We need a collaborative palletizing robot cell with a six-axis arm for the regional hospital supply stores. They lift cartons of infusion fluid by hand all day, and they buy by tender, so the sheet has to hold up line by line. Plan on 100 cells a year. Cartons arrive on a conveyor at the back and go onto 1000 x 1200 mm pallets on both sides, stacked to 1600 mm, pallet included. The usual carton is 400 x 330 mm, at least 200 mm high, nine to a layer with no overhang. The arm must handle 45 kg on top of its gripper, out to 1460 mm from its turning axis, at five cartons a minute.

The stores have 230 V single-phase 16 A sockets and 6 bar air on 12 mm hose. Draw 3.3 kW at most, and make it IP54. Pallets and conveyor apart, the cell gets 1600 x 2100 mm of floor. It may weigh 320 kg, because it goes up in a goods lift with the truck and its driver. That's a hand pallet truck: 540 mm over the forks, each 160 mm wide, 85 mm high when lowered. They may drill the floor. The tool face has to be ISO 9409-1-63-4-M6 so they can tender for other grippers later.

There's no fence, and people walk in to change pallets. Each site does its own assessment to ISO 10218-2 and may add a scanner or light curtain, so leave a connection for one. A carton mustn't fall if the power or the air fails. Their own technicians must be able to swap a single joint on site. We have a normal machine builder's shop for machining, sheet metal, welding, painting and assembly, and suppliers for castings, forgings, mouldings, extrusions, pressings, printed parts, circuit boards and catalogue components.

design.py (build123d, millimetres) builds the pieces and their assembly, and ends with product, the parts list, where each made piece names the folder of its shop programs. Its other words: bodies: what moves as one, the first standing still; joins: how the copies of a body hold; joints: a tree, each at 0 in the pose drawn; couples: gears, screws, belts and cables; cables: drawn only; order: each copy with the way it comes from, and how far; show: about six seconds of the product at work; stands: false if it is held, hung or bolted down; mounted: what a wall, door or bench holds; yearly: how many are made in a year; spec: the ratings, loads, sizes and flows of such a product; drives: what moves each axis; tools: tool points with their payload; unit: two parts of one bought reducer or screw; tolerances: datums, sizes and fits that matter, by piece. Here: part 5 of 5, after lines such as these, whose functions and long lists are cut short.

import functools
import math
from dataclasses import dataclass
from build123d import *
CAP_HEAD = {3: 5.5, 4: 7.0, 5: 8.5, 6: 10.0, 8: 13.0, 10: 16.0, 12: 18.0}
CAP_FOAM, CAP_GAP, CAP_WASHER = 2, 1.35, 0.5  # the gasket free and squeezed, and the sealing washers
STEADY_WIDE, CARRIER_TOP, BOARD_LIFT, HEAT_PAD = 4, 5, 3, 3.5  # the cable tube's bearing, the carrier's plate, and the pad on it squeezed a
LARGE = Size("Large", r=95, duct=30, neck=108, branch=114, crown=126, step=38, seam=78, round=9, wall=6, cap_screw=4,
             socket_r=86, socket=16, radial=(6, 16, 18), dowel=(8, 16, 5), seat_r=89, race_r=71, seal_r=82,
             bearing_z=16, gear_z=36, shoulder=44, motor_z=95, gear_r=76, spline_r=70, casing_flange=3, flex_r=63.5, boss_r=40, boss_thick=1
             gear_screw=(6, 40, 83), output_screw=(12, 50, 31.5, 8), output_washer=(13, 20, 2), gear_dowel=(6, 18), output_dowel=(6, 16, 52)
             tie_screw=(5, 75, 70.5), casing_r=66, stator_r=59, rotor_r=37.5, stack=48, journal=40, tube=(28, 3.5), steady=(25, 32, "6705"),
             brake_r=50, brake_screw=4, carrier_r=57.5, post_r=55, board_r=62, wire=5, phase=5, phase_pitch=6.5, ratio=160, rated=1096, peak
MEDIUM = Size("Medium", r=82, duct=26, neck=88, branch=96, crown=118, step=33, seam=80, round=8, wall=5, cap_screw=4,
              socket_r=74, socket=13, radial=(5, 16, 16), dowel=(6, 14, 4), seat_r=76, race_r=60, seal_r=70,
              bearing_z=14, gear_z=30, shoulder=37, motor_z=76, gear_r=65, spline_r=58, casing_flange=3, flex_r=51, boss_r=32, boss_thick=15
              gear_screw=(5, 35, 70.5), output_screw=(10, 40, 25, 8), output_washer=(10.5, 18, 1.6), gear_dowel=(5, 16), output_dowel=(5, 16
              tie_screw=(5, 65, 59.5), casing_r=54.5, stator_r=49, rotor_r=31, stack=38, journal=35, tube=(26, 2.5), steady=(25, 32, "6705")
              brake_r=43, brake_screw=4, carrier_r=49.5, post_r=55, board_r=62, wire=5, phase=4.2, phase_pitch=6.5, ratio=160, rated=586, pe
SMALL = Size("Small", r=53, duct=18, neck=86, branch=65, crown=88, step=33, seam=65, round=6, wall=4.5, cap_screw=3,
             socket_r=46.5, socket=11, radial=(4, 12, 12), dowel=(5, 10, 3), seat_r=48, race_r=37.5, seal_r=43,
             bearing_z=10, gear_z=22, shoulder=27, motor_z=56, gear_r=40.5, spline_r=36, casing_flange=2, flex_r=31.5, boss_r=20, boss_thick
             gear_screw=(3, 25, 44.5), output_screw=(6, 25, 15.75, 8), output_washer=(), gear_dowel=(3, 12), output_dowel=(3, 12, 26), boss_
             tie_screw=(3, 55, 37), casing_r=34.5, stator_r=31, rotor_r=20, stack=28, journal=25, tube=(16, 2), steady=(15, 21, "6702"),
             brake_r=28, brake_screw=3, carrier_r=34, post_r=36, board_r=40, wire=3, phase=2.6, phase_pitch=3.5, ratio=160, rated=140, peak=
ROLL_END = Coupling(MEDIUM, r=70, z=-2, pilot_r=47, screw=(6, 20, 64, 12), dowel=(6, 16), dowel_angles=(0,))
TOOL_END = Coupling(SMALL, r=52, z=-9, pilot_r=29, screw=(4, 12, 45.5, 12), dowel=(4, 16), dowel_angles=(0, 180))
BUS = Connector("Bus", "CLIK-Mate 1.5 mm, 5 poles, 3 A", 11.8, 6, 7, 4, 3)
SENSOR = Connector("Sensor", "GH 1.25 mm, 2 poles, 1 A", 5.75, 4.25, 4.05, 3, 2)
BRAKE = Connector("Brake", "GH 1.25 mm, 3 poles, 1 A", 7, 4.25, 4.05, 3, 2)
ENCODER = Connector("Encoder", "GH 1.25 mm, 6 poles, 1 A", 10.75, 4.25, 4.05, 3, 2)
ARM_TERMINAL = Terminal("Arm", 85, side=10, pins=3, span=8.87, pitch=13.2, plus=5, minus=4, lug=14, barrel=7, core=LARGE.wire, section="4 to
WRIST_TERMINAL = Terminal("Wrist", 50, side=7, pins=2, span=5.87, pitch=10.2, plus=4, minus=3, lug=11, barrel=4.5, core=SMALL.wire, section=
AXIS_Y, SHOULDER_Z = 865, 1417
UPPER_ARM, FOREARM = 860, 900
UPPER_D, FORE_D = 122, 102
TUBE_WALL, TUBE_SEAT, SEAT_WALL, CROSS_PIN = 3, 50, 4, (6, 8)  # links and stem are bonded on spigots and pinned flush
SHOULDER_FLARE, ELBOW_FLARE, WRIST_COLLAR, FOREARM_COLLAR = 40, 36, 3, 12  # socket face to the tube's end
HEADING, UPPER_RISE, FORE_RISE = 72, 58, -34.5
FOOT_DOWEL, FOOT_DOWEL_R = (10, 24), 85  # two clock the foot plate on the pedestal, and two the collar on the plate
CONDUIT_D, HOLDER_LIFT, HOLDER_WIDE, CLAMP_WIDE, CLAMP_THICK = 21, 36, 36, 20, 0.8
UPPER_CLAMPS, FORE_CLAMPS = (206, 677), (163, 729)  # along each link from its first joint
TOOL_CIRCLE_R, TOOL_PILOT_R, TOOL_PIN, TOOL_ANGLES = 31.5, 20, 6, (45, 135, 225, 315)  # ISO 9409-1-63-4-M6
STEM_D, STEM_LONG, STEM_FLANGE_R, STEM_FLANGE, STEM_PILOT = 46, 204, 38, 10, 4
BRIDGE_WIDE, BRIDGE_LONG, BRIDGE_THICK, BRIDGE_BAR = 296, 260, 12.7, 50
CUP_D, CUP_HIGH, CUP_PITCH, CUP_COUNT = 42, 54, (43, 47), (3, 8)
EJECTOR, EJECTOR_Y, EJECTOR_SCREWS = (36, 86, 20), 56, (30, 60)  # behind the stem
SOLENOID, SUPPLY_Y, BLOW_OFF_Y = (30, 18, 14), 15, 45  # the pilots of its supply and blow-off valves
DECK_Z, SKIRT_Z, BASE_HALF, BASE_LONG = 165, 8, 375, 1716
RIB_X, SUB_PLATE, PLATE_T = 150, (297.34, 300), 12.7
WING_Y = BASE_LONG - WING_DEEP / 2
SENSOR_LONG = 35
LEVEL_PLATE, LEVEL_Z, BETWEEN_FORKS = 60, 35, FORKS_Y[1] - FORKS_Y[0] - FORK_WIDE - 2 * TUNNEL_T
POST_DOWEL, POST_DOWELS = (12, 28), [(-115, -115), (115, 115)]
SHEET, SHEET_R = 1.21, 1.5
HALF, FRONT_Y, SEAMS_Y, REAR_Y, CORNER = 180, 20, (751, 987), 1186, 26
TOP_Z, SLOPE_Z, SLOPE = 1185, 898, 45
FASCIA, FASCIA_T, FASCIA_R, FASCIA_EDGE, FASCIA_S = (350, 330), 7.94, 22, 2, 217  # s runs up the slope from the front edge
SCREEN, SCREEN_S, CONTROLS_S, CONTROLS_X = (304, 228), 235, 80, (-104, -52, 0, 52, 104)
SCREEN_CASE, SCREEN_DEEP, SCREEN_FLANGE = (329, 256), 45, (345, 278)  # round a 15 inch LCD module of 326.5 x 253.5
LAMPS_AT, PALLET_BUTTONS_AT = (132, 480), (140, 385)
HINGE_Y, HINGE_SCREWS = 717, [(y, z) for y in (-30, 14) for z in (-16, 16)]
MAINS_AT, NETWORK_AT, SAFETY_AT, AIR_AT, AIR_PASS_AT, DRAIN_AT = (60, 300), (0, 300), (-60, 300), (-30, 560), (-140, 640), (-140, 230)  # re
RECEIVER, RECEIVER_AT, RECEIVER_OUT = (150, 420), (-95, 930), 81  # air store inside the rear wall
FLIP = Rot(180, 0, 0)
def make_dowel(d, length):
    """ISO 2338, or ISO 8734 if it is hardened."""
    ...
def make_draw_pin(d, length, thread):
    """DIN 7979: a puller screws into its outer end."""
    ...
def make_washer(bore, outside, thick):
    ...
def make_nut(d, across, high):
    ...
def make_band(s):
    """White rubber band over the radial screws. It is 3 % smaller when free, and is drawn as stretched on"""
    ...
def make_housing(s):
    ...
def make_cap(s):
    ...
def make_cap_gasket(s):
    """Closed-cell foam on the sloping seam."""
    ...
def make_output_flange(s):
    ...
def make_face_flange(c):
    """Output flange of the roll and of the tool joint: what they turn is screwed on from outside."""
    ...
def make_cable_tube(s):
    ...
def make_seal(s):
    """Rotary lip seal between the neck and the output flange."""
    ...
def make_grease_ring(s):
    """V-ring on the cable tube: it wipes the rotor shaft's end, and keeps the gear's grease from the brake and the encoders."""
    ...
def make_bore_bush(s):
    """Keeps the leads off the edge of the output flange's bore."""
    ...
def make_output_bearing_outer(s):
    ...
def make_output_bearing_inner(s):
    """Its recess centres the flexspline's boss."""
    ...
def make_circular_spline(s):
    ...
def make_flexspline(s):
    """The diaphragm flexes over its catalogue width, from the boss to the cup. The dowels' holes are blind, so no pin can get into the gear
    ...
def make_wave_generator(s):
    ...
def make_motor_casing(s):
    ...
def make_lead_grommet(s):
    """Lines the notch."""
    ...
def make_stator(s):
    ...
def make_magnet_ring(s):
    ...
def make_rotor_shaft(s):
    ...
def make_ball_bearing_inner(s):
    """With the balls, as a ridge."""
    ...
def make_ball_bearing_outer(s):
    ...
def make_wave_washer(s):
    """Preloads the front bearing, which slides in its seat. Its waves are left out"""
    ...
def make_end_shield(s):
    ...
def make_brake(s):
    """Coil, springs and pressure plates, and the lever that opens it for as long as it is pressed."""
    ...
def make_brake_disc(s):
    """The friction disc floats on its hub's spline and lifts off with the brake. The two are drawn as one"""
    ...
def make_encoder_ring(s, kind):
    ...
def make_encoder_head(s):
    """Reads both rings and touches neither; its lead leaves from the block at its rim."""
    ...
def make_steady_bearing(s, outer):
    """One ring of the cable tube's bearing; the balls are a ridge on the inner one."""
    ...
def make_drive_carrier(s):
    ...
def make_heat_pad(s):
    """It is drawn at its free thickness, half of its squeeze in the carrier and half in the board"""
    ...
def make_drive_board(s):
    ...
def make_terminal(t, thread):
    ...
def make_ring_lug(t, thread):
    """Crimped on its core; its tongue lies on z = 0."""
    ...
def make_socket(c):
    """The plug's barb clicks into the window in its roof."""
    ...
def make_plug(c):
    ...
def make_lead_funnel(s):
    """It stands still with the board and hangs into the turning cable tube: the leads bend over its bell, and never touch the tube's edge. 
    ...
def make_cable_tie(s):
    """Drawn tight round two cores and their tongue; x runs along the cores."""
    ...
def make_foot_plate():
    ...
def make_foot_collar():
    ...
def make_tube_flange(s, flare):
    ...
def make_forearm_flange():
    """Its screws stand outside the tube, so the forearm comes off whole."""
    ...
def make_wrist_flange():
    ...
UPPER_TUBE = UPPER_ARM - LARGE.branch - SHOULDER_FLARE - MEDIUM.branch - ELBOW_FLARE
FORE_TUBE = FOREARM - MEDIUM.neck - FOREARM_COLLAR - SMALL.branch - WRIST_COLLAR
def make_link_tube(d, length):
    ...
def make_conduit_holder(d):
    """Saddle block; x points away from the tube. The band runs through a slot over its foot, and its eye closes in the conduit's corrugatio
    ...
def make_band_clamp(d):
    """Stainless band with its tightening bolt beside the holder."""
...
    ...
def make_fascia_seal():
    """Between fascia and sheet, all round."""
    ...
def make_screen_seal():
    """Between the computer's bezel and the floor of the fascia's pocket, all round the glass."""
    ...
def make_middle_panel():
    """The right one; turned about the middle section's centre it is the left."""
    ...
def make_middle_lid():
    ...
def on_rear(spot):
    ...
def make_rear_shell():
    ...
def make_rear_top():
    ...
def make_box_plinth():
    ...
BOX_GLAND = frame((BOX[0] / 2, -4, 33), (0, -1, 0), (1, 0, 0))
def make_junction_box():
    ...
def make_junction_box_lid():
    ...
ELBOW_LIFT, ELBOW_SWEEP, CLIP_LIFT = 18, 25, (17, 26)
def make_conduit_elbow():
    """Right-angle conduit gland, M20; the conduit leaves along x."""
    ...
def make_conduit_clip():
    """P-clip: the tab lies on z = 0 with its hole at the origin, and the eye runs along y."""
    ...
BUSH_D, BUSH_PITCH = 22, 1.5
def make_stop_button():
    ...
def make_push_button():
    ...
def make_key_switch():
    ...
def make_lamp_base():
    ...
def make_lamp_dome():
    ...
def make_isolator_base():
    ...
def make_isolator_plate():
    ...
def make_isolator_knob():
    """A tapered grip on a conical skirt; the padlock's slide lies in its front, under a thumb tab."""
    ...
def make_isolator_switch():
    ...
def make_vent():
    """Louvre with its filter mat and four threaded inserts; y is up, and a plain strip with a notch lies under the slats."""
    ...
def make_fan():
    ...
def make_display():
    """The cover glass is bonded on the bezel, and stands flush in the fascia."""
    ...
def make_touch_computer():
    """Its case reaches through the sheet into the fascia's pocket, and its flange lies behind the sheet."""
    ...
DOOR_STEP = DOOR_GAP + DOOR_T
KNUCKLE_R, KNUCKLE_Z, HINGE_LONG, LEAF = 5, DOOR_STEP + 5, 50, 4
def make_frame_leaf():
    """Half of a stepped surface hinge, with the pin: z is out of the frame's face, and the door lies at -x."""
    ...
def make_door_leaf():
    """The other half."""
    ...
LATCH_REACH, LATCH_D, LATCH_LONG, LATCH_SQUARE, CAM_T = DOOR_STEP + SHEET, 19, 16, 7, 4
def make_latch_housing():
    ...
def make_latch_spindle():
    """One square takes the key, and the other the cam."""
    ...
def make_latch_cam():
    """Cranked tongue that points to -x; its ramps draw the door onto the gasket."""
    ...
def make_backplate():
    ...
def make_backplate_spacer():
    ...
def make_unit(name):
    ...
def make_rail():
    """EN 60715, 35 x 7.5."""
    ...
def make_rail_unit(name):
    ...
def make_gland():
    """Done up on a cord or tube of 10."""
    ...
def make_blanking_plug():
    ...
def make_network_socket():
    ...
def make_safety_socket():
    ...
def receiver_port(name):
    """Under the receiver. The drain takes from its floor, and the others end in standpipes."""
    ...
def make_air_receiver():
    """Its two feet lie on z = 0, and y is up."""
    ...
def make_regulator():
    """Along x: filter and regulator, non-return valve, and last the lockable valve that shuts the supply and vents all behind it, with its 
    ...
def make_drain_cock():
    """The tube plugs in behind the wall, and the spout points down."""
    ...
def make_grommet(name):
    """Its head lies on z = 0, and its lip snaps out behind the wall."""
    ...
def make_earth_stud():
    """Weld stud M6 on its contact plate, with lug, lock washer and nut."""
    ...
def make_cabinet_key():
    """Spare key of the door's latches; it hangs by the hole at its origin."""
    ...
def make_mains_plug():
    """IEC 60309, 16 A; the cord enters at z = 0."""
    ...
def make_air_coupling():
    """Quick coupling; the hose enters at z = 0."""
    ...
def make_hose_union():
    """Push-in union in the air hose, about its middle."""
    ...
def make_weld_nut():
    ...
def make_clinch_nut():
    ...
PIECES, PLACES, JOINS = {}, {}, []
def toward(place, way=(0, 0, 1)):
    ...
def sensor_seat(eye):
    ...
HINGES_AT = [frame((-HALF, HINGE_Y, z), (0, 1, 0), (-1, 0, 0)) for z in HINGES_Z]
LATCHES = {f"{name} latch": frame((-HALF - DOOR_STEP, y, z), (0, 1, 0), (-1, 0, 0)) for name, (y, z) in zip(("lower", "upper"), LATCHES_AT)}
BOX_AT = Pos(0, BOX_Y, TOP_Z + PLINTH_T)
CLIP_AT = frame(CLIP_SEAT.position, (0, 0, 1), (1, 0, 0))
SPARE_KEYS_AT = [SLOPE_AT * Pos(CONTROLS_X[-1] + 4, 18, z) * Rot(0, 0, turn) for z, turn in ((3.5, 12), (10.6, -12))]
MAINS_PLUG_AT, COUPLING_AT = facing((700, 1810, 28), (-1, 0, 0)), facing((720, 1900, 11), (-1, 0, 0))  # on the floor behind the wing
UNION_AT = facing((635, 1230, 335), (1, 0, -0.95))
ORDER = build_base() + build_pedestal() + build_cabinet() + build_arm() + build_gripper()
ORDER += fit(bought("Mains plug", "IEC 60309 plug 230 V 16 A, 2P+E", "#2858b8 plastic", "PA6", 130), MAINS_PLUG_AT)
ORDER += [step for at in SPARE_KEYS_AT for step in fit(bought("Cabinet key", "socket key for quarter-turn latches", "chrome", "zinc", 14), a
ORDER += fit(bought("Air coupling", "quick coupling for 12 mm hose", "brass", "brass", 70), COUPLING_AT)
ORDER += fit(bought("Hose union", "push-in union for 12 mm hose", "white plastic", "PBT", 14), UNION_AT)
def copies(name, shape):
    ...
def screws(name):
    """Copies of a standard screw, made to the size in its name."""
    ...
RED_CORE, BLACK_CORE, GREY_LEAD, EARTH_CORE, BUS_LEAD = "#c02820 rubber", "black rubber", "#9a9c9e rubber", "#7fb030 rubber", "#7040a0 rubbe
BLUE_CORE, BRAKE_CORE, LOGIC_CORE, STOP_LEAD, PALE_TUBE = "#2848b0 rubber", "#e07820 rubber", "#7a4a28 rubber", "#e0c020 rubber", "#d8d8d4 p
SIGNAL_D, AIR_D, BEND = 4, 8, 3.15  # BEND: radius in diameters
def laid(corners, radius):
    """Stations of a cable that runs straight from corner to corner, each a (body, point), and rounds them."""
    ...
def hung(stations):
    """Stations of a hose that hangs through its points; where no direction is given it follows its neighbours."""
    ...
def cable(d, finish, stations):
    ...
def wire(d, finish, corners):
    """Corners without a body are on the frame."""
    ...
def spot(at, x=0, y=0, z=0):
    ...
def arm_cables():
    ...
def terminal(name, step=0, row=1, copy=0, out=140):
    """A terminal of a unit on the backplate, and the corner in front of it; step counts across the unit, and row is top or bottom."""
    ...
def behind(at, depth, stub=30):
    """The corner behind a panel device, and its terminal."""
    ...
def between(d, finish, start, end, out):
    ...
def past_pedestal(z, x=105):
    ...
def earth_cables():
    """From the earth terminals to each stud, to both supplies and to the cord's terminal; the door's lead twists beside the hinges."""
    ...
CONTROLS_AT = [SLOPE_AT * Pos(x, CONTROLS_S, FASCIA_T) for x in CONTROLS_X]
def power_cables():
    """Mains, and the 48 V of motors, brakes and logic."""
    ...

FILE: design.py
def sensor_cables():
    """Down through the deck and out through a rib: to the sensor in each wing, and to the one in each skirt."""
    cables, (_, down_y), across_y = [], DECK_CABLE_AT, WING_Y + WING_CABLE_Y
    for k, side in enumerate((-1, 1)):
        x = DECK_CABLE_AT[0] + 5 * side
        under = lambda shift, y: [(x, down_y + shift, 400), (x, down_y + shift, WING_CABLE_Z + shift), (x, y, WING_CABLE_Z + shift)]
        back, tail = behind(sensor_seat(on_wing(side, *WING_EYE)) * FLIP, SENSOR_LONG, 20)
        way = [*under(0, across_y), (side * (BASE_HALF + 40), across_y, WING_CABLE_Z), (back.X, across_y, back.Z + 20), back, tail]
        cables.append(wire(4, BLACK_CORE, terminal("IO module", -2 - k, -1, out=140 - 8 * k) + past_pedestal(640 + 10 * k) + way))
        back, tail = behind(sensor_seat(on_skirt(side, *SIDE_EYE)) * FLIP, SENSOR_LONG, 40)
        way = [*under(-5, across_y), (side * (RIB_X + 60), across_y, WING_CABLE_Z - 5), back, tail]
        cables.append(wire(4, BLACK_CORE, terminal("IO module", 1 + k, -1, out=146 + 8 * k) + past_pedestal(640 + 10 * k, 97) + way))
    return cables


def control_cables():
    """The 24 V rail, the stop circuit and the signals."""
    cables = [between(6, BLUE_CORE, ("Control supply",), ("Terminal strip", 0, -1), 145)]
    for k, end in enumerate((("Controller", 6), ("IO module", 4, -1), ("Safety relay", 1.5))):
        cables.append(between(4, BLUE_CORE, ("Terminal strip", k - 3, -1), end, 180 - 8 * k))
    for copy in (0, 1):
        cables.append(between(SIGNAL_D, GREY_LEAD, ("Safety relay", copy - 1, -1), ("Contactor", -1.2, 1, copy), 132 + 6 * copy))
    cables += [between(SIGNAL_D, GREY_LEAD, ("Safety relay", 1, -1), ("Controller", 4), 188), between(5, BUS_LEAD, ("Controller", -7), ("IO module", -4, -1), 210)]
    screen = lambda x: behind(SLOPE_AT * Pos(x, SCREEN_S - 80), SHEET + SCREEN_DEEP)
    cables += [wire(4, BLUE_CORE, terminal("Terminal strip", 0) + screen(20)), wire(5, BUS_LEAD, terminal("Controller", 8, out=235) + screen(-40)),
               wire(SIGNAL_D, BLUE_CORE, terminal("Terminal strip", 1, -1, out=195) + behind(FRONT_VENT_AT * Pos(52, 52), SHEET + 40))]
    stop, start, reset, enable, key = CONTROLS_AT
    cables += [wire(5, STOP_LEAD, terminal("Safety relay", -1.5, out=160) + past_pedestal(632, 97) + behind(on_rear(SAFETY_AT), 28, 60)),
               wire(SIGNAL_D, GREY_LEAD, terminal("IO module", 4, out=174) + behind(start, 38, 60))]
    for k, at in enumerate((stop, reset, enable, key)):
        cables.append(wire(5, STOP_LEAD, terminal("Safety relay", 0.6 * k - 0.9, out=220 - 24 * k) + behind(at, 38, 44)))
    for k, (side, (x, y)) in enumerate((side, at) for at in (PALLET_BUTTONS_AT, LAMPS_AT) for side in (-1, 1)):
        cables.append(wire(SIGNAL_D, GREY_LEAD, terminal("IO module", -k, out=110 + 6 * k) + behind(Pos(side * x, y, TOP_Z), 38)))
    return cables + [wire(5, BUS_LEAD, terminal("Controller", -8, out=150) + past_pedestal(632) + behind(on_rear(NETWORK_AT), 28, 60)),
                     wire(SIGNAL_D, GREY_LEAD, terminal("IO module", 3, -1, out=162) + past_pedestal(659, 97) + [at_receiver("switch") - PLUMB * 31, at_receiver("switch")])]


def at_receiver(port):
    return spot(on_rear(RECEIVER_AT) * Pos(0, 0, -SHEET) * receiver_port(port))


# outside
def by_link(start, along, a, out, across=0):
    return start + along * a + along.cross(ACROSS) * out + ACROSS * across


def held(body, start, along, a, d):
    """Both ends of a conduit holder's eye."""
    return [(body, by_link(start, along, a + end, d / 2 + HOLDER_LIFT), along) for end in (-CLAMP_WIDE, CLAMP_WIDE)]


CONDUIT_START = spot(BOX_AT * BOX_GLAND, 0, 0, ELBOW_LIFT)


def conduit_way():
    eye, forward = spot(CLIP_AT, CLIP_LIFT[1], 0, CLIP_LIFT[0]), Vector(0, -1, 0)
    upper = lambda body, a, out, across=0: (body, by_link(SHOULDER, ALONG_UPPER, a, out, across))
    return hung([("frame", CONDUIT_START + forward * 30, forward), ("frame", eye - forward * 10, forward), ("frame", eye + forward * 10, forward),
                 ("frame", (48, 722, 1228), (-1, -0.05, -0.2)), ("frame", (-64, 725, 1204)), ("frame", (-176, 745, 1202)), ("frame", (-262, 768, 1234)),
                 ("turret", (-320, 790, 1311)), ("turret", (-328, 818, 1400)), ("upper arm", (-285, 868, 1505)),
                 *held("upper arm", SHOULDER, ALONG_UPPER, UPPER_CLAMPS[0], UPPER_D), upper("upper arm", 370, 77), upper("upper arm", 540, 81),
                 *held("upper arm", SHOULDER, ALONG_UPPER, UPPER_CLAMPS[1], UPPER_D), upper("upper arm", 790, 128), upper("upper arm", 885, 140),
                 upper("elbow link", 975, 92, -35), upper("elbow link", 995, 5, -110), upper("elbow link", 962, -72, -168),
                 *held("forearm", ROLL, ALONG_FORE, FORE_CLAMPS[0], FORE_D), ("forearm", by_link(ROLL, ALONG_FORE, 450, 80)),
                 *held("forearm", ROLL, ALONG_FORE, FORE_CLAMPS[1], FORE_D)])


def beside(stations, shift):
    """The same way, moved sideways."""
    side, moved = PLUMB, []
    for body, p, way in stations:
        side = (side - way * side.dot(way)).normalized()
        moved.append((body, p + side * shift, way))
    return moved


WRIST_LOOP = [(50, 150, 42), (-30, 250, 25), (-68, 235, -52), (-30, 100, -98)]  # slack for the pitch and tool joints


def outer_cables():
    conduit, deck = conduit_way(), BRIDGE_AT * Pos(0, 0, BRIDGE_THICK)
    down, (elbow_x, elbow_y, elbow_z) = -PLUMB, CONDUIT_START
    line = conduit + hung([conduit[-1], ("forearm", by_link(ROLL, ALONG_FORE, 870, 82, 30)), *[("wrist", HAND + Vector(p)) for p in WRIST_LOOP],
                           ("hand", HAND + Vector(-9, 33, -175), down), ("hand", HAND + Vector(-9, 33, -235), down)])[1:]
    on_frame = lambda points: [("frame", p) for p in points]
    into_conduit = lambda x, z: [(x, elbow_y, 900), (x, elbow_y, z), (elbow_x, elbow_y, z), (elbow_x, elbow_y - 28, z)]
    source, under = at_receiver("outlet"), at_receiver("outlet") - PLUMB * 60
    air = laid(on_frame([source, under, (0, elbow_y, under.Z), *into_conduit(0, elbow_z)[1:]]), BEND * AIR_D)[:-1] + line + [("hand", spot(EJECTOR_AT, z=EJECTOR[2]), down)]
    cables = [cable(CONDUIT_D, "#2a2b2e plastic", conduit), cable(AIR_D, PALE_TUBE, air)]
    shift, blow_off = 6.1, EJECTOR_AT * Pos(0, BLOW_OFF_Y, EJECTOR[2])
    lead = laid(on_frame([*terminal("IO module", 0, -1, out=124), *past_pedestal(785), *into_conduit(-10, elbow_z + shift)]), BEND * AIR_D)[:-1] + beside(line[:-1], shift)
    tail = [("hand", spot(deck, 10, 62, 85)), ("hand", spot(blow_off, z=SOLENOID[2] + 14), down), ("hand", spot(blow_off, z=SOLENOID[2]), down)]
    cables.append(cable(SIGNAL_D, GREY_LEAD, lead + hung([lead[-1], *tail])[1:]))
    pilots = [spot(EJECTOR_AT, -10, y, EJECTOR[2] + SOLENOID[2] + z) for y, z in ((BLOW_OFF_Y, 0), (BLOW_OFF_Y, 12), (SUPPLY_Y, 12), (SUPPLY_Y, 0))]
    cables.append(wire(3, GREY_LEAD, [("hand", p) for p in pilots]))
    for side, block in zip((-1, 1), BLOCKS_AT):
        top, out = spot(block * BLOCK_PORTS[2], z=16), lambda x: spot(blow_off, side * (SOLENOID[0] / 2 + x), 0, SOLENOID[2] / 2)
        cables.append(wire(SIGNAL_D, GREY_LEAD, [("hand", p) for p in (out(0), out(20), top + PLUMB * 24, top)]))
    # four loops from the ejector to the blocks: each with its side, its fitting, and the points that it swings through
    loops = ((-1, 0, [(-85, 30, 14), (-138, 2, 50), (-118, -28, 88)]), (-1, 1, [(-100, 82, 14), (-152, 76, 44), (-122, 60, 78)]),
             (1, 0, [(125, 32, 14), (205, 0, 42), (152, -36, 68)]), (1, 1, [(62, 88, 18), (86, 140, 66), (90, 98, 120)]))
    for side, row, points in loops:
        port, fitting = spot(EJECTOR_AT * vacuum_port(side, row)), spot(BLOCKS_AT[side > 0] * BLOCK_PORTS[row], z=20)
        stations = [("hand", port, (side, 0, 0)), *[("hand", spot(deck, *p)) for p in points], ("hand", fitting + PLUMB * 22, down), ("hand", fitting, down)]
        cables.append(cable(AIR_D, PALE_TUBE, hung(stations)))
    eye = SLOPE_AT * Pos(CONTROLS_X[-1], CONTROLS_S, FASCIA_T + 29)
    across, rise = Vector(1, 0, 0), Vector(toward(SLOPE_AT))
    tie = [(spot(eye), across), (spot(eye, 16, -24, -10),), (spot(SPARE_KEYS_AT[0], 0, 0, 12), -rise), (spot(SPARE_KEYS_AT[0], 0, 0, -1), -rise), (spot(SPARE_KEYS_AT[0], -5, 12, -0.5),),
           (spot(eye, -14, -26, -14),), (spot(eye, -0.5), across)]
    cables.append(cable(1.2, "white plastic", hung([("frame", *station) for station in tie])))
    outlet, gland = spot(on_rear(AIR_AT), 50, 0, 30), on_rear(AIR_PASS_AT)
    cables.append(wire(10, BLUE_CORE, [outlet, (AIR_PASS_AT[0], outlet.Y, outlet.Z), (AIR_PASS_AT[0], REAR_Y + 100, outlet.Z), spot(gland, z=100), spot(gland, z=-SHEET - RECEIVER_OUT), at_receiver("inlet")]))
    drain = at_receiver("drain")
    cables.append(wire(6, PALE_TUBE, [drain, drain - PLUMB * 90, *behind(on_rear(DRAIN_AT), 28, SHEET + RECEIVER_OUT - 28)]))
    union = [("frame", spot(UNION_AT, z=z), toward(UNION_AT)) for z in (-27, 27)]
    hose = [*on_frame([(168, 1224, 560), (300, 1230, 550), (455, 1230, 566), (523, 1230, 520), (566, 1230, 420)]), *union,
            *on_frame([(788, 1230, 207), (900, 1350, 70), (900, 1650, 12), (830, 1860, 11)])]
    cables.append(cable(12, "#c8ccb8 plastic", hung([("frame", spot(on_rear(AIR_AT), -50, 0, 30), (1, 0, 0)), *hose, ("frame", COUPLING_AT.position, (-1, 0, 0))])))
    cord = [(90, 1285, 255), (135, 1360, 195), (200, 1440, 176), (287, 1472, 173), (408, 1450, 172), (544, 1424, 172), (646, 1462, 173), (738, 1561, 171), (795, 1680, 110), (780, 1780, 45)]
    inside = laid(on_frame([*terminal("Mains terminals", out=250), (-105, 760, 520), (-105, 1000, 520), spot(on_rear(MAINS_AT), z=-90), spot(on_rear(MAINS_AT), z=28)]), BEND * 10)
    return [*cables, cable(10, BLACK_CORE, inside + hung([inside[-1], *on_frame(cord), ("frame", MAINS_PLUG_AT.position, (-1, 0, 0))])[1:])]


if __name__ == "__main__":
    assembly = Compound(children=[
        *copies("Deck", make_deck()),  # Deck
        *copies("Earth stud", make_earth_stud()),  # Earth stud
        *copies("Hem strip", make_hem_strip()),  # Hem strip
        *copies("Sub plate", make_sub_plate()),  # Sub plate
        *copies("Base rib", make_base_rib()),  # Base rib
        *copies("Fork tunnel", make_fork_tunnel()),  # Fork tunnel
        *copies("Base end", make_base_end()),  # Base end
        *copies("Middle level plate", make_level_plate(BETWEEN_FORKS)),  # Middle level plate
        *copies("Wing pad", make_wing_pad()),  # Wing pad
        *copies("Corner level plate", make_level_plate(LEVEL_PLATE)),  # Corner level plate
        *copies("Anchor pad", make_anchor_pad()),  # Anchor pad
        *copies("Levelling foot", make_levelling_foot()),  # Levelling foot
        *copies("Deck grommet", make_grommet("Deck grommet")),  # Deck grommet
        *copies("Pedestal dowel", make_dowel(*POST_DOWEL)),  # Pedestal dowel
        *copies("Rib grommet", make_grommet("Rib grommet")),  # Rib grommet
        *copies("Side plate", make_side_plate()),  # Side plate
        *copies("Right wing", make_right_wing()),  # Right wing
        *copies("Wing root", make_wing_root()),  # Wing root
        *copies("Wing end", make_wing_end()),  # Wing end
        *copies("Sensor plate", make_sensor_plate()),  # Sensor plate
        *screws("Sensor plate screw M6"),  # Sensor plate screw M6
        *screws("Sensor plate screw M4"),  # Sensor plate screw M4
        *copies("Pallet sensor", make_pallet_sensor()),  # Pallet sensor
        *screws("Wing screw"),  # Wing screw
        *copies("Wing grommet", make_grommet("Wing grommet")),  # Wing grommet
        *copies("Left wing", make_left_wing()),  # Left wing
        *copies("Anchor bracket", make_anchor_bracket()),  # Anchor bracket
        *copies("Anchor washer", make_washer(10.5, 20, 2)),  # Anchor washer
        *screws("Anchor screw"),  # Anchor screw
        *copies("Pedestal foot", make_pedestal_foot()),  # Pedestal foot
        *copies("Pedestal tube", make_pedestal_tube()),  # Pedestal tube
        *copies("Gusset", make_gusset()),  # Gusset
        *copies("Pedestal top", make_pedestal_top()),  # Pedestal top
        *copies("Cable guide", make_cable_guide()),  # Cable guide
        *copies("Pedestal grommet", make_grommet("Pedestal grommet")),  # Pedestal grommet
        *screws("Pedestal screw"),  # Pedestal screw
        *copies("Console shell", make_console_shell()),  # Console shell
        *copies("Backplate spacer", make_backplate_spacer()),  # Backplate spacer
        *copies("Door frame", make_door_frame()),  # Door frame
        *copies("Weld nut", make_weld_nut()),  # Weld nut
        *copies("Console top", make_console_top()),  # Console top
        *copies("Seam post", make_seam_tube(SEAM_POST)),  # Seam post
        *copies("Seam rail", make_seam_tube(SEAM_RAIL)),  # Seam rail
        *copies("Vent", make_vent()),  # Vent
        *copies("Fan", make_fan()),  # Fan
        *screws("Fan screw"),  # Fan screw
        *screws("Vent screw"),  # Vent screw
        *copies("Blanking plug", make_blanking_plug()),  # Blanking plug
        *copies("Isolator base", make_isolator_base()),  # Isolator base
        *copies("Isolator plate", make_isolator_plate()),  # Isolator plate
        *copies("Isolator knob", make_isolator_knob()),  # Isolator knob
        *copies("Isolator switch", make_isolator_switch()),  # Isolator switch
        *screws("Isolator screw"),  # Isolator screw
        *copies("Fascia", make_fascia()),  # Fascia
        *copies("Fascia seal", make_fascia_seal()),  # Fascia seal
        *copies("Screen seal", make_screen_seal()),  # Screen seal
        *screws("Fascia screw"),  # Fascia screw
        *copies("Touch computer", make_touch_computer()),  # Touch computer
        *copies("Display", make_display()),  # Display
        *screws("Screen screw"),  # Screen screw
        *copies("Stop button", make_stop_button()),  # Stop button
        *copies("Panel nut", make_nut(BUSH_D, 27, 5)),  # Panel nut
        *copies("Push button", make_push_button()),  # Push button
        *copies("Lit button", make_push_button()),  # Lit button
        *copies("Key switch", make_key_switch()),  # Key switch
        *copies("Lamp base", make_lamp_base()),  # Lamp base
        *copies("Lamp dome", make_lamp_dome()),  # Lamp dome
        *copies("Pallet button", make_push_button()),  # Pallet button
        *copies("Backplate", make_backplate()),  # Backplate
        *copies("Clinch nut", make_clinch_nut()),  # Clinch nut
        *copies("Rail", make_rail()),  # Rail
        *copies("Controller", make_unit("Controller")),  # Controller
        *copies("Arm supply", make_unit("Arm supply")),  # Arm supply
        *copies("Brake chopper", make_unit("Brake chopper")),  # Brake chopper
        *screws("Unit screw"),  # Unit screw
        *copies("Breaker", make_rail_unit("Breaker")),  # Breaker
        *copies("Contactor", make_rail_unit("Contactor")),  # Contactor
        *copies("Safety relay", make_rail_unit("Safety relay")),  # Safety relay
        *copies("Control supply", make_rail_unit("Control supply")),  # Control supply
        *copies("Arm breaker", make_rail_unit("Arm breaker")),  # Arm breaker
        *copies("Brake breaker", make_rail_unit("Brake breaker")),  # Brake breaker
        *copies("Logic breaker", make_rail_unit("Logic breaker")),  # Logic breaker
        *copies("Sink resistor", make_rail_unit("Sink resistor")),  # Sink resistor
        *copies("IO module", make_rail_unit("IO module")),  # IO module
        *copies("Terminal strip", make_rail_unit("Terminal strip")),  # Terminal strip
        *copies("Earth terminals", make_rail_unit("Earth terminals")),  # Earth terminals
        *copies("Mains terminals", make_rail_unit("Mains terminals")),  # Mains terminals
        *screws("Backplate screw"),  # Backplate screw
        *copies("Door", make_door()),  # Door
        *copies("Door stiffener", make_door_stiffener()),  # Door stiffener
        *copies("Door gasket", make_door_gasket()),  # Door gasket
        *copies("Frame leaf", make_frame_leaf()),  # Frame leaf
        *copies("Door leaf", make_door_leaf()),  # Door leaf
        *screws("Hinge screw"),  # Hinge screw
        *copies("Latch housing", make_latch_housing()),  # Latch housing
        *copies("Latch spindle", make_latch_spindle()),  # Latch spindle
        *copies("Latch nut", make_nut(LATCH_D, 24, 5)),  # Latch nut
        *copies("Latch cam", make_latch_cam()),  # Latch cam
        *screws("Cam screw"),  # Cam screw
        *copies("Rear shell", make_rear_shell()),  # Rear shell
        *copies("Rear top", make_rear_top()),  # Rear top
        *copies("Gland", make_gland()),  # Gland
        *copies("Network socket", make_network_socket()),  # Network socket
        *copies("Safety socket", make_safety_socket()),  # Safety socket
        *copies("Regulator", make_regulator()),  # Regulator
        *screws("Regulator screw"),  # Regulator screw
        *copies("Drain cock", make_drain_cock()),  # Drain cock
        *copies("Air receiver", make_air_receiver()),  # Air receiver
        *screws("Receiver screw"),  # Receiver screw
        *copies("Box plinth", make_box_plinth()),  # Box plinth
        *copies("Junction box", make_junction_box()),  # Junction box
        *screws("Box screw"),  # Box screw
        *copies("Conduit elbow", make_conduit_elbow()),  # Conduit elbow
        *copies("Junction box lid", make_junction_box_lid()),  # Junction box lid
        *screws("Box lid screw"),  # Box lid screw
        *copies("Middle panel", make_middle_panel()),  # Middle panel
        *copies("Lid seal", make_lid_seal()),  # Lid seal
        *copies("Middle lid", make_middle_lid()),  # Middle lid
        *screws("Lid screw"),  # Lid screw
        *screws("Hem screw"),  # Hem screw
        *copies("Foot dowel", make_dowel(*FOOT_DOWEL)),  # Foot dowel
        *copies("Foot plate", make_foot_plate()),  # Foot plate
        *copies("Foot collar", make_foot_collar()),  # Foot collar
        *screws("Collar screw"),  # Collar screw
        *copies("Foot washer", make_washer(13, 24, 2.5)),  # Foot washer
        *screws("Foot screw"),  # Foot screw
        *copies("Conduit clip", make_conduit_clip()),  # Conduit clip
        *screws("Clip screw"),  # Clip screw
        *copies("Large housing", make_housing(LARGE)),  # Large housing
        *copies("Large gear dowel", make_dowel(*LARGE.gear_dowel)),  # Large gear dowel
        *copies("Large rotor shaft", make_rotor_shaft(LARGE)),  # Large rotor shaft
        *copies("Large magnet ring", make_magnet_ring(LARGE)),  # Large magnet ring
        *copies("Large ball bearing inner", make_ball_bearing_inner(LARGE)),  # Large ball bearing inner
        *copies("Large ball bearing outer", make_ball_bearing_outer(LARGE)),  # Large ball bearing outer
        *copies("Large motor casing", make_motor_casing(LARGE)),  # Large motor casing
        *copies("Large stator", make_stator(LARGE)),  # Large stator
        *copies("Large lead grommet", make_lead_grommet(LARGE)),  # Large lead grommet
        *copies("Large wave washer", make_wave_washer(LARGE)),  # Large wave washer
        *copies("Large end shield", make_end_shield(LARGE)),  # Large end shield
        *copies("Large circular spline", make_circular_spline(LARGE)),  # Large circular spline
        *copies("Large flexspline", make_flexspline(LARGE)),  # Large flexspline
        *copies("Large wave generator", make_wave_generator(LARGE)),  # Large wave generator
        *screws("Large tie screw"),  # Large tie screw
        *copies("Large brake", make_brake(LARGE)),  # Large brake
        *copies("Large brake disc", make_brake_disc(LARGE)),  # Large brake disc
        *screws("Large brake screw"),  # Large brake screw
        *copies("Large output bearing outer", make_output_bearing_outer(LARGE)),  # Large output bearing outer
        *copies("Large output bearing inner", make_output_bearing_inner(LARGE)),  # Large output bearing inner
        *copies("Large boss dowel", make_dowel(*LARGE.boss_dowel[:2])),  # Large boss dowel
        *screws("Large gear screw"),  # Large gear screw

        *copies("Large seal", make_seal(LARGE)),  # Large seal
        *copies("Large output flange", make_output_flange(LARGE)),  # Large output flange
        *copies("Large cable tube", make_cable_tube(LARGE)),  # Large cable tube
        *copies("Large output dowel", make_dowel(*LARGE.output_dowel[:2])),  # Large output dowel
        *copies("Large grease ring", make_grease_ring(LARGE)),  # Large grease ring
        *copies("Large output washer", make_washer(*LARGE.output_washer)),  # Large output washer
        *screws("Large output screw"),  # Large output screw
        *copies("Large bore bush", make_bore_bush(LARGE)),  # Large bore bush
        *copies("Large motor encoder ring", make_encoder_ring(LARGE, "motor")),  # Large motor encoder ring
        *copies("Large output encoder ring", make_encoder_ring(LARGE, "output")),  # Large output encoder ring
        *screws("Ring screw"),  # Ring screw
        *copies("Large drive carrier", make_drive_carrier(LARGE)),  # Large drive carrier
        *copies("Large steady bearing outer", make_steady_bearing(LARGE, 1)),  # Large steady bearing outer
        *copies("Large steady bearing inner", make_steady_bearing(LARGE, 0)),  # Large steady bearing inner
        *copies("Large encoder head", make_encoder_head(LARGE)),  # Large encoder head
        *screws("Head screw"),  # Head screw
        *copies("Arm heat pad", make_heat_pad(LARGE)),  # Arm heat pad
        *screws("Carrier screw"),  # Carrier screw
        *copies("Arm drive board", make_drive_board(LARGE)),  # Arm drive board
        *copies("Board spacer", make_washer(3.3, 6, BOARD_LIFT)),  # Board spacer
        *copies("Arm terminal M5", make_terminal(ARM_TERMINAL, ARM_TERMINAL.plus)),  # Arm terminal M5
        *copies("Arm lug M5", make_ring_lug(ARM_TERMINAL, ARM_TERMINAL.plus)),  # Arm lug M5
        *copies("Arm terminal M4", make_terminal(ARM_TERMINAL, ARM_TERMINAL.minus)),  # Arm terminal M4
        *copies("Arm lug M4", make_ring_lug(ARM_TERMINAL, ARM_TERMINAL.minus)),  # Arm lug M4
        *copies("Arm lead funnel", make_lead_funnel(LARGE)),  # Arm lead funnel
        *copies("Arm lead tie", make_cable_tie(LARGE)),  # Arm lead tie
        *screws("Funnel screw"),  # Funnel screw
        *screws("Terminal screw M5"),  # Terminal screw M5
        *screws("Terminal screw M4"),  # Terminal screw M4
        *copies("Bus socket", make_socket(BUS)),  # Bus socket
        *copies("Bus plug", make_plug(BUS)),  # Bus plug
        *copies("Sensor socket", make_socket(SENSOR)),  # Sensor socket
        *copies("Sensor plug", make_plug(SENSOR)),  # Sensor plug
        *copies("Encoder socket", make_socket(ENCODER)),  # Encoder socket
        *copies("Encoder plug", make_plug(ENCODER)),  # Encoder plug
        *copies("Brake socket", make_socket(BRAKE)),  # Brake socket
        *copies("Brake plug", make_plug(BRAKE)),  # Brake plug
        *screws("Board screw"),  # Board screw
        *copies("Large cap gasket", make_cap_gasket(LARGE)),  # Large cap gasket
        *copies("Large cap", make_cap(LARGE)),  # Large cap
        *copies("Sealing washer M4", make_washer(4, CAP_HEAD[4], CAP_WASHER)),  # Sealing washer M4
        *screws("Large cap screw"),  # Large cap screw
        *copies("Large socket dowel", make_draw_pin(*LARGE.dowel)),  # Large socket dowel
        *screws("Large radial screw"),  # Large radial screw
        *copies("Large band", make_band(LARGE)),  # Large band
        *copies("Shoulder flange", make_tube_flange(LARGE, SHOULDER_FLARE)),  # Shoulder flange
        *copies("Upper arm tube", make_link_tube(UPPER_D, UPPER_TUBE)),  # Upper arm tube
        *copies("Elbow flange", make_tube_flange(MEDIUM, ELBOW_FLARE)),  # Elbow flange
        *copies("Link pin", make_dowel(*CROSS_PIN)),  # Link pin
        *copies("Medium housing", make_housing(MEDIUM)),  # Medium housing
        *copies("Medium gear dowel", make_dowel(*MEDIUM.gear_dowel)),  # Medium gear dowel
        *copies("Medium rotor shaft", make_rotor_shaft(MEDIUM)),  # Medium rotor shaft
        *copies("Medium magnet ring", make_magnet_ring(MEDIUM)),  # Medium magnet ring
        *copies("Medium ball bearing inner", make_ball_bearing_inner(MEDIUM)),  # Medium ball bearing inner
        *copies("Medium ball bearing outer", make_ball_bearing_outer(MEDIUM)),  # Medium ball bearing outer
        *copies("Medium motor casing", make_motor_casing(MEDIUM)),  # Medium motor casing
        *copies("Medium stator", make_stator(MEDIUM)),  # Medium stator
        *copies("Medium lead grommet", make_lead_grommet(MEDIUM)),  # Medium lead grommet
        *copies("Medium wave washer", make_wave_washer(MEDIUM)),  # Medium wave washer
        *copies("Medium end shield", make_end_shield(MEDIUM)),  # Medium end shield
        *copies("Medium circular spline", make_circular_spline(MEDIUM)),  # Medium circular spline
        *copies("Medium flexspline", make_flexspline(MEDIUM)),  # Medium flexspline
        *copies("Medium wave generator", make_wave_generator(MEDIUM)),  # Medium wave generator
        *screws("Medium tie screw"),  # Medium tie screw
        *copies("Medium brake", make_brake(MEDIUM)),  # Medium brake
        *copies("Medium brake disc", make_brake_disc(MEDIUM)),  # Medium brake disc
        *screws("Medium brake screw"),  # Medium brake screw
        *copies("Medium output bearing outer", make_output_bearing_outer(MEDIUM)),  # Medium output bearing outer
        *copies("Medium output bearing inner", make_output_bearing_inner(MEDIUM)),  # Medium output bearing inner
        *copies("Medium boss dowel", make_dowel(*MEDIUM.boss_dowel[:2])),  # Medium boss dowel
        *screws("Medium gear screw"),  # Medium gear screw
        *copies("Medium seal", make_seal(MEDIUM)),  # Medium seal
        *copies("Medium output flange", make_output_flange(MEDIUM)),  # Medium output flange
        *copies("Medium cable tube", make_cable_tube(MEDIUM)),  # Medium cable tube
        *copies("Medium output dowel", make_dowel(*MEDIUM.output_dowel[:2])),  # Medium output dowel
        *copies("Medium grease ring", make_grease_ring(MEDIUM)),  # Medium grease ring
        *copies("Medium output washer", make_washer(*MEDIUM.output_washer)),  # Medium output washer
        *screws("Medium output screw"),  # Medium output screw
        *copies("Medium bore bush", make_bore_bush(MEDIUM)),  # Medium bore bush
        *copies("Medium motor encoder ring", make_encoder_ring(MEDIUM, "motor")),  # Medium motor encoder ring
        *copies("Medium output encoder ring", make_encoder_ring(MEDIUM, "output")),  # Medium output encoder ring
        *copies("Medium drive carrier", make_drive_carrier(MEDIUM)),  # Medium drive carrier
        *copies("Medium steady bearing outer", make_steady_bearing(MEDIUM, 1)),  # Medium steady bearing outer
        *copies("Medium steady bearing inner", make_steady_bearing(MEDIUM, 0)),  # Medium steady bearing inner
        *copies("Medium encoder head", make_encoder_head(MEDIUM)),  # Medium encoder head
        *copies("Medium cap gasket", make_cap_gasket(MEDIUM)),  # Medium cap gasket
        *copies("Medium cap", make_cap(MEDIUM)),  # Medium cap
        *screws("Medium cap screw"),  # Medium cap screw
        *copies("Medium socket dowel", make_draw_pin(*MEDIUM.dowel)),  # Medium socket dowel
        *screws("Medium radial screw"),  # Medium radial screw
        *copies("Medium band", make_band(MEDIUM)),  # Medium band
        *copies("Roll output flange", make_face_flange(ROLL_END)),  # Roll output flange
        *copies("Forearm dowel", make_dowel(*ROLL_END.dowel)),  # Forearm dowel
        *copies("Forearm flange", make_forearm_flange()),  # Forearm flange
        *copies("Forearm tube", make_link_tube(FORE_D, FORE_TUBE)),  # Forearm tube
        *copies("Wrist flange", make_wrist_flange()),  # Wrist flange
        *screws("Forearm screw"),  # Forearm screw
        *copies("Small housing", make_housing(SMALL)),  # Small housing
        *copies("Small gear dowel", make_dowel(*SMALL.gear_dowel)),  # Small gear dowel
        *copies("Small rotor shaft", make_rotor_shaft(SMALL)),  # Small rotor shaft
        *copies("Small magnet ring", make_magnet_ring(SMALL)),  # Small magnet ring
        *copies("Small ball bearing inner", make_ball_bearing_inner(SMALL)),  # Small ball bearing inner
        *copies("Small ball bearing outer", make_ball_bearing_outer(SMALL)),  # Small ball bearing outer
        *copies("Small motor casing", make_motor_casing(SMALL)),  # Small motor casing
        *copies("Small stator", make_stator(SMALL)),  # Small stator
        *copies("Small lead grommet", make_lead_grommet(SMALL)),  # Small lead grommet
        *copies("Small wave washer", make_wave_washer(SMALL)),  # Small wave washer
        *copies("Small end shield", make_end_shield(SMALL)),  # Small end shield
        *copies("Small circular spline", make_circular_spline(SMALL)),  # Small circular spline
        *copies("Small flexspline", make_flexspline(SMALL)),  # Small flexspline
        *copies("Small wave generator", make_wave_generator(SMALL)),  # Small wave generator
        *screws("Small tie screw"),  # Small tie screw
        *copies("Small brake", make_brake(SMALL)),  # Small brake
        *copies("Small brake disc", make_brake_disc(SMALL)),  # Small brake disc
        *screws("Small brake screw"),  # Small brake screw
        *copies("Small output bearing outer", make_output_bearing_outer(SMALL)),  # Small output bearing outer
        *copies("Small output bearing inner", make_output_bearing_inner(SMALL)),  # Small output bearing inner
        *copies("Small boss dowel", make_dowel(*SMALL.boss_dowel[:2])),  # Small boss dowel
        *screws("Small gear screw"),  # Small gear screw
        *copies("Small seal", make_seal(SMALL)),  # Small seal
        *copies("Small output flange", make_output_flange(SMALL)),  # Small output flange
        *copies("Small cable tube", make_cable_tube(SMALL)),  # Small cable tube
        *copies("Small output dowel", make_dowel(*SMALL.output_dowel[:2])),  # Small output dowel
        *copies("Small grease ring", make_grease_ring(SMALL)),  # Small grease ring
        *screws("Small output screw"),  # Small output screw
        *copies("Small bore bush", make_bore_bush(SMALL)),  # Small bore bush
        *copies("Small motor encoder ring", make_encoder_ring(SMALL, "motor")),  # Small motor encoder ring
        *copies("Small output encoder ring", make_encoder_ring(SMALL, "output")),  # Small output encoder ring
        *copies("Small drive carrier", make_drive_carrier(SMALL)),  # Small drive carrier
        *copies("Small steady bearing outer", make_steady_bearing(SMALL, 1)),  # Small steady bearing outer
        *copies("Small steady bearing inner", make_steady_bearing(SMALL, 0)),  # Small steady bearing inner
        *copies("Small encoder head", make_encoder_head(SMALL)),  # Small encoder head
        *copies("Wrist heat pad", make_heat_pad(SMALL)),  # Wrist heat pad
        *copies("Wrist drive board", make_drive_board(SMALL)),  # Wrist drive board
        *copies("Wrist terminal M4", make_terminal(WRIST_TERMINAL, WRIST_TERMINAL.plus)),  # Wrist terminal M4
        *copies("Wrist lug M4", make_ring_lug(WRIST_TERMINAL, WRIST_TERMINAL.plus)),  # Wrist lug M4
        *copies("Wrist terminal M3", make_terminal(WRIST_TERMINAL, WRIST_TERMINAL.minus)),  # Wrist terminal M3
        *copies("Wrist lug M3", make_ring_lug(WRIST_TERMINAL, WRIST_TERMINAL.minus)),  # Wrist lug M3
        *copies("Wrist lead funnel", make_lead_funnel(SMALL)),  # Wrist lead funnel
        *copies("Wrist lead tie", make_cable_tie(SMALL)),  # Wrist lead tie
        *screws("Terminal screw M3"),  # Terminal screw M3
        *copies("Small cap gasket", make_cap_gasket(SMALL)),  # Small cap gasket
        *copies("Small cap", make_cap(SMALL)),  # Small cap
        *copies("Sealing washer M3", make_washer(3, CAP_HEAD[3], CAP_WASHER)),  # Sealing washer M3
        *screws("Small cap screw"),  # Small cap screw
        *copies("Small socket dowel", make_draw_pin(*SMALL.dowel)),  # Small socket dowel
        *screws("Small radial screw"),  # Small radial screw
        *copies("Small band", make_band(SMALL)),  # Small band
        *copies("Tool output flange", make_face_flange(TOOL_END)),  # Tool output flange
        *copies("Bore plug", make_bore_plug(LAST_BORE)),  # Bore plug
        *copies("Tool flange", make_tool_flange()),  # Tool flange
        *copies("Tool flange dowel", make_dowel(*TOOL_END.dowel)),  # Tool flange dowel
        *screws("Tool flange screw"),  # Tool flange screw
        *copies("Upper band clamp", make_band_clamp(UPPER_D)),  # Upper band clamp
        *copies("Upper conduit holder", make_conduit_holder(UPPER_D)),  # Upper conduit holder
        *copies("Forearm band clamp", make_band_clamp(FORE_D)),  # Forearm band clamp
        *copies("Forearm conduit holder", make_conduit_holder(FORE_D)),  # Forearm conduit holder
        *copies("Stem flange", make_stem_flange()),  # Stem flange
        *copies("Stem tube", make_link_tube(STEM_D, STEM_TUBE)),  # Stem tube
        *copies("Stem pin", make_dowel(*CROSS_PIN)),  # Stem pin
        *copies("Stem plug", make_bore_plug(STEM_BORE)),  # Stem plug
        *copies("Tool pin", make_dowel(TOOL_PIN, 16)),  # Tool pin
        *screws("Stem screw"),  # Stem screw
        *copies("Bridge plate", make_bridge_plate()),  # Bridge plate
        *copies("Vacuum block", make_vacuum_block()),  # Vacuum block
        *copies("Block gasket", make_block_gasket()),  # Block gasket
        *copies("Block end", make_block_end()),  # Block end
        *screws("Block end screw"),  # Block end screw
        *copies("Air fitting", make_air_fitting()),  # Air fitting
        *copies("Vacuum switch", make_vacuum_switch()),  # Vacuum switch
        *copies("Suction cup", make_suction_cup()),  # Suction cup
        *screws("Bridge screw"),  # Bridge screw
        *copies("Ejector", make_ejector()),  # Ejector
        *screws("Ejector screw"),  # Ejector screw
        *copies("Stem strap", make_stem_strap()),  # Stem strap
        *copies("Mains plug", make_mains_plug()),  # Mains plug
        *copies("Cabinet key", make_cabinet_key()),  # Cabinet key
        *copies("Air coupling", make_air_coupling()),  # Air coupling
        *copies("Hose union", make_hose_union()),  # Hose union
    ])

AXES = {"base": PLUMB, "shoulder": ACROSS, "elbow": ACROSS, "roll": ALONG_FORE, "pitch": ACROSS, "tool": PLUMB}
CHAIN = ["frame", "turret", "upper arm", "elbow link", "forearm", "wrist", "hand"]


def body_copies():
    bodies = {name: [] for name in CHAIN}
    for name, places in PLACES.items():
        for k, (body, _) in enumerate(places, 1):
            bodies.setdefault(body, []).append(f"{name}-{k}")
    return bodies


def part_of(j, kind):
    return f"{j.size.name} {kind}-{j.number}"


def hinge(name, on, moves, j, **more):
    return {"name": name, "type": "hinge", "on": on, "moves": moves, "at": tuple(j.at.position), "axis": tuple(AXES[j.name]), **more}


def reach_to(turn, radius, z, tool=0):
    rise = z + HAND.Z - TOOL_POINT.Z - SHOULDER_Z
    span = math.hypot(radius, rise)
    corner = lambda a, b: math.degrees(math.acos((a * a + span * span - b * b) / (2 * a * span)))
    line = math.degrees(math.atan2(rise, radius))
    upper, fore = line + corner(UPPER_ARM, FOREARM), line - corner(FOREARM, UPPER_ARM)
    shoulder, elbow = UPPER_RISE - upper, FORE_RISE - fore - UPPER_RISE + upper
    return {"base": turn, "shoulder": round(shoulder, 1), "elbow": round(elbow, 1), "roll": 0, "pitch": round(-shoulder - elbow, 1), "tool": tool}


DOOR_OPEN = round(180 + math.degrees(math.atan((2 * KNUCKLE_Z - DOOR_STEP) / (REAR_Y - FOLD - HINGE_Y))), 1)  # it lies back against the rear section
DOOR_JOINTS = [{"name": "door", "type": "hinge", "on": "frame", "moves": "door", "at": tuple(spot(HINGES_AT[0], z=KNUCKLE_Z)), "axis": (0, 0, -1), "range": [0, DOOR_OPEN],
                "after": dict.fromkeys(LATCHES, 90), "holds_by": ["Latch cam-1", "Door frame-1"]},
               *[{"name": name, "type": "hinge", "on": "door", "moves": name, "at": tuple(at.position), "axis": (-1, 0, 0), "range": [0, 90],
                  "holds_by": [f"Latch cam-{k}", "Door frame-1"]} for k, (name, at) in enumerate(LATCHES.items(), 1)]]

product = {
    "name": "Collaborative palletizing cell",
    "yearly": 100,
    "pieces": PIECES,
    "bodies": body_copies(),
    "joins": JOINS,
    # The ranges are the bare arm's. The controller keeps it off the cabinet and, for the conduit's sake, keeps the gripper plumb
    "joints": [hinge(j.name, CHAIN[k], CHAIN[k + 1], j, range=[-j.limit - j.angle, j.limit - j.angle]) for k, j in enumerate(JOINTS)]
    + [hinge(j.name + " rotor", j.housing_body, j.name + " rotor", j) for j in JOINTS] + DOOR_JOINTS,
    "couples": [{"follows": j.name + " rotor", "drive": j.name, "ratio": j.size.ratio * (1 if j.housing_body == CHAIN[k + 1] else -1),
                 "between": [part_of(j, "wave generator"), part_of(j, "flexspline")], "unit": True} for k, j in enumerate(JOINTS)],
    "drives": [{"joint": j.name, "by": [part_of(j, "stator"), part_of(j, "magnet ring")], "rated": j.size.rated, "peak": j.size.peak, "speed": j.size.speed, "brake": True}
               for j in JOINTS],
    "tools": [{"on": "Bridge plate-1", "at": tuple(TOOL_POINT), "payload_kg": 45}],
    # Rails:
    #   230 V 16 A: plug, cord, covered mains terminals, isolator, C16 breaker, both supplies. From the earth terminals a core goes to the
    #   cord's earth, to each supply, and to a stud on backplate, door, deck, pedestal, console, rear section and both middle panels.
    #   48 V 62 A, motors: arm supply, C40 arm breaker, first make poles of two contactors in series, braking chopper; red and black silicone
    #   cores of 6 mm2 through the 85 A screw terminals of the four arm boards (J1 to J4), and of 2.5 mm2 to the wrist's 50 A ones, behind a 20 A
    #   fuse on the roll joint's board (J13, J14). The joints' peaks don't come together: the controller holds the supply to 2.6 of its 3 kW.
    #   48 V 3 A, brakes: arm supply, C3 brake breaker, second make poles of both contactors, terminal strip, the controller's arm socket;
    #   orange in the cabinet, then one core of the violet bus lead. Nothing joins it to another rail behind the contactors.
    #   48 V 2 A, logic: arm supply, C2 logic breaker, terminal strip, the controller's arm socket; brown in the cabinet, then another core of
    #   the bus lead. No contactor switches it, so processors, bus and encoders go on watching position and brake slip through every stop.
    #   24 V 10 A: control supply, terminal strip; blue pairs to controller, IO module, safety relay, screen and fan.
    #   12 V 0.5 A, 5 V and 3.3 V: made on each drive board from the logic's rail, for gate drivers, encoder head and processor.
    # Each motor hangs on its own board's bridge by three cores of 6, 4 or 1.5 mm2 (J5 to J7; 38, 23 and 10 A rated, 53, 33 and 16 A at peak), its
    # thermistor on J12, each brake on its low-side switch (J10), and each encoder head on J11. Both tracks are absolute, so the motor commutates
    # before its brake opens; each processor stores its count of turns whenever the brake shuts. The violet CAN FD lead runs from the controller
    # through J8 and J9 of all six boards, and the last plug holds its terminator. Leads of several cores are drawn as one
    # The stop button, or a scanner or light curtain on the safety socket, opens both channels of the safety relay (yellow leads). Its instant
    # contact makes the controller slow the arm on its path; 1 s later its delayed contacts drop both contactors whatever the controller does.
    # Motors and brake coils then have no supply, and the contactors' break poles, in series, short the motors' rail through the sink resistor.
    # The relay closes again only when the amber button, on its monitored reset, is pressed and let go, and the mirror contacts, which come back
    # in each coil's lead, show that both contactors had dropped. The controller can't reset it.
    # To free a person, the key switch and the button beside it, held down, are two-channel inputs of that relay: the arm is jogged under power at
    # 50 mm/s, and stops when the button is let go. Without mains, the joint's cap comes off and its brake's lever is pressed: the base then
    # swings by hand, and a loaded joint sinks against its shorted motor, at 0.35 m/s at most, until the lever is let go.
    # Start and pallet buttons, lamps, pressure switch, four pallet sensors and the gripper each have a lead of their own to the IO module.
    # Air, 6 bar and 350 l/min: coupling, filter, regulator, non-return valve, lockable dump valve, gauge, receiver, 8 mm tube in the conduit, ejector;
    # two loops take its vacuum to each block. Locking the dump valve vents receiver and tube; the receiver drains through the cock in the rear wall.
    # The tube is always live. The ejector's supply valve is open without current, so the carton stays held through a stop; to let go, it shuts
    # and the blow-off valve fills the blocks' 3.5 l in 0.32 s. If the supply fails, the pressure switch has the carton set down while the
    # receiver lasts (3 s); if the tube fails, the ejector's non-return valve shuts.
    "cables": earth_cables() + power_cables() + control_cables() + sensor_cables() + arm_cables() + outer_cables(),
    # These are screwed together, reamed for their two dowels in one pass, and marked as a pair
    "tolerances": {"together": [["Foot plate", "Foot collar"], ["Tool output flange", "Tool flange"]]},
    "order": ORDER,
    "stands": False,
    # An M12 floor anchor, which the site supplies, holds each bracket; the feet only stand on the floor
    "mounted": [f"Anchor bracket-{k}" for k in range(1, 5)] + [f"Levelling foot-{k}" for k in range(1, 7)],
    "show": [{"move": reach_to(0, 1400, 900), "seconds": 0.8},
             {"move": {**reach_to(0, 1000, 1450), "roll": 15}, "seconds": 0.8},
             {"move": reach_to(-90, 750, 1400, 108), "seconds": 1.2},
             {"move": reach_to(-90, 1000, 600, 108), "seconds": 1.0},
             {"move": reach_to(-90, 750, 1400, 108), "seconds": 0.8},
             {"move": reach_to(100, 750, 1400, -82), "seconds": 2.0},
             {"move": reach_to(100, 1250, 850, -82), "seconds": 0.8},
             {"move": {j.name: 0 for j in JOINTS}, "seconds": 1.2}],
    "spec": {"grams": 260000, "volts": 230, "watts": 3300, "ip": 54, "mates": [["Tool flange-1", "PCD 63"]],  # ISO 9409-1-63-4-M6
             # the blocks hold 0.6 bar below the air outside
             "flows": [{"of": "air", "bar": 0.6, "in": tuple(spot(BLOCKS_AT[0] * cup_places()[0], z=4 - CUP_HIGH)), "out": tuple(spot(BLOCKS_AT[0] * BLOCK_PORTS[0], z=17)), "bore": 2.5}]},
}
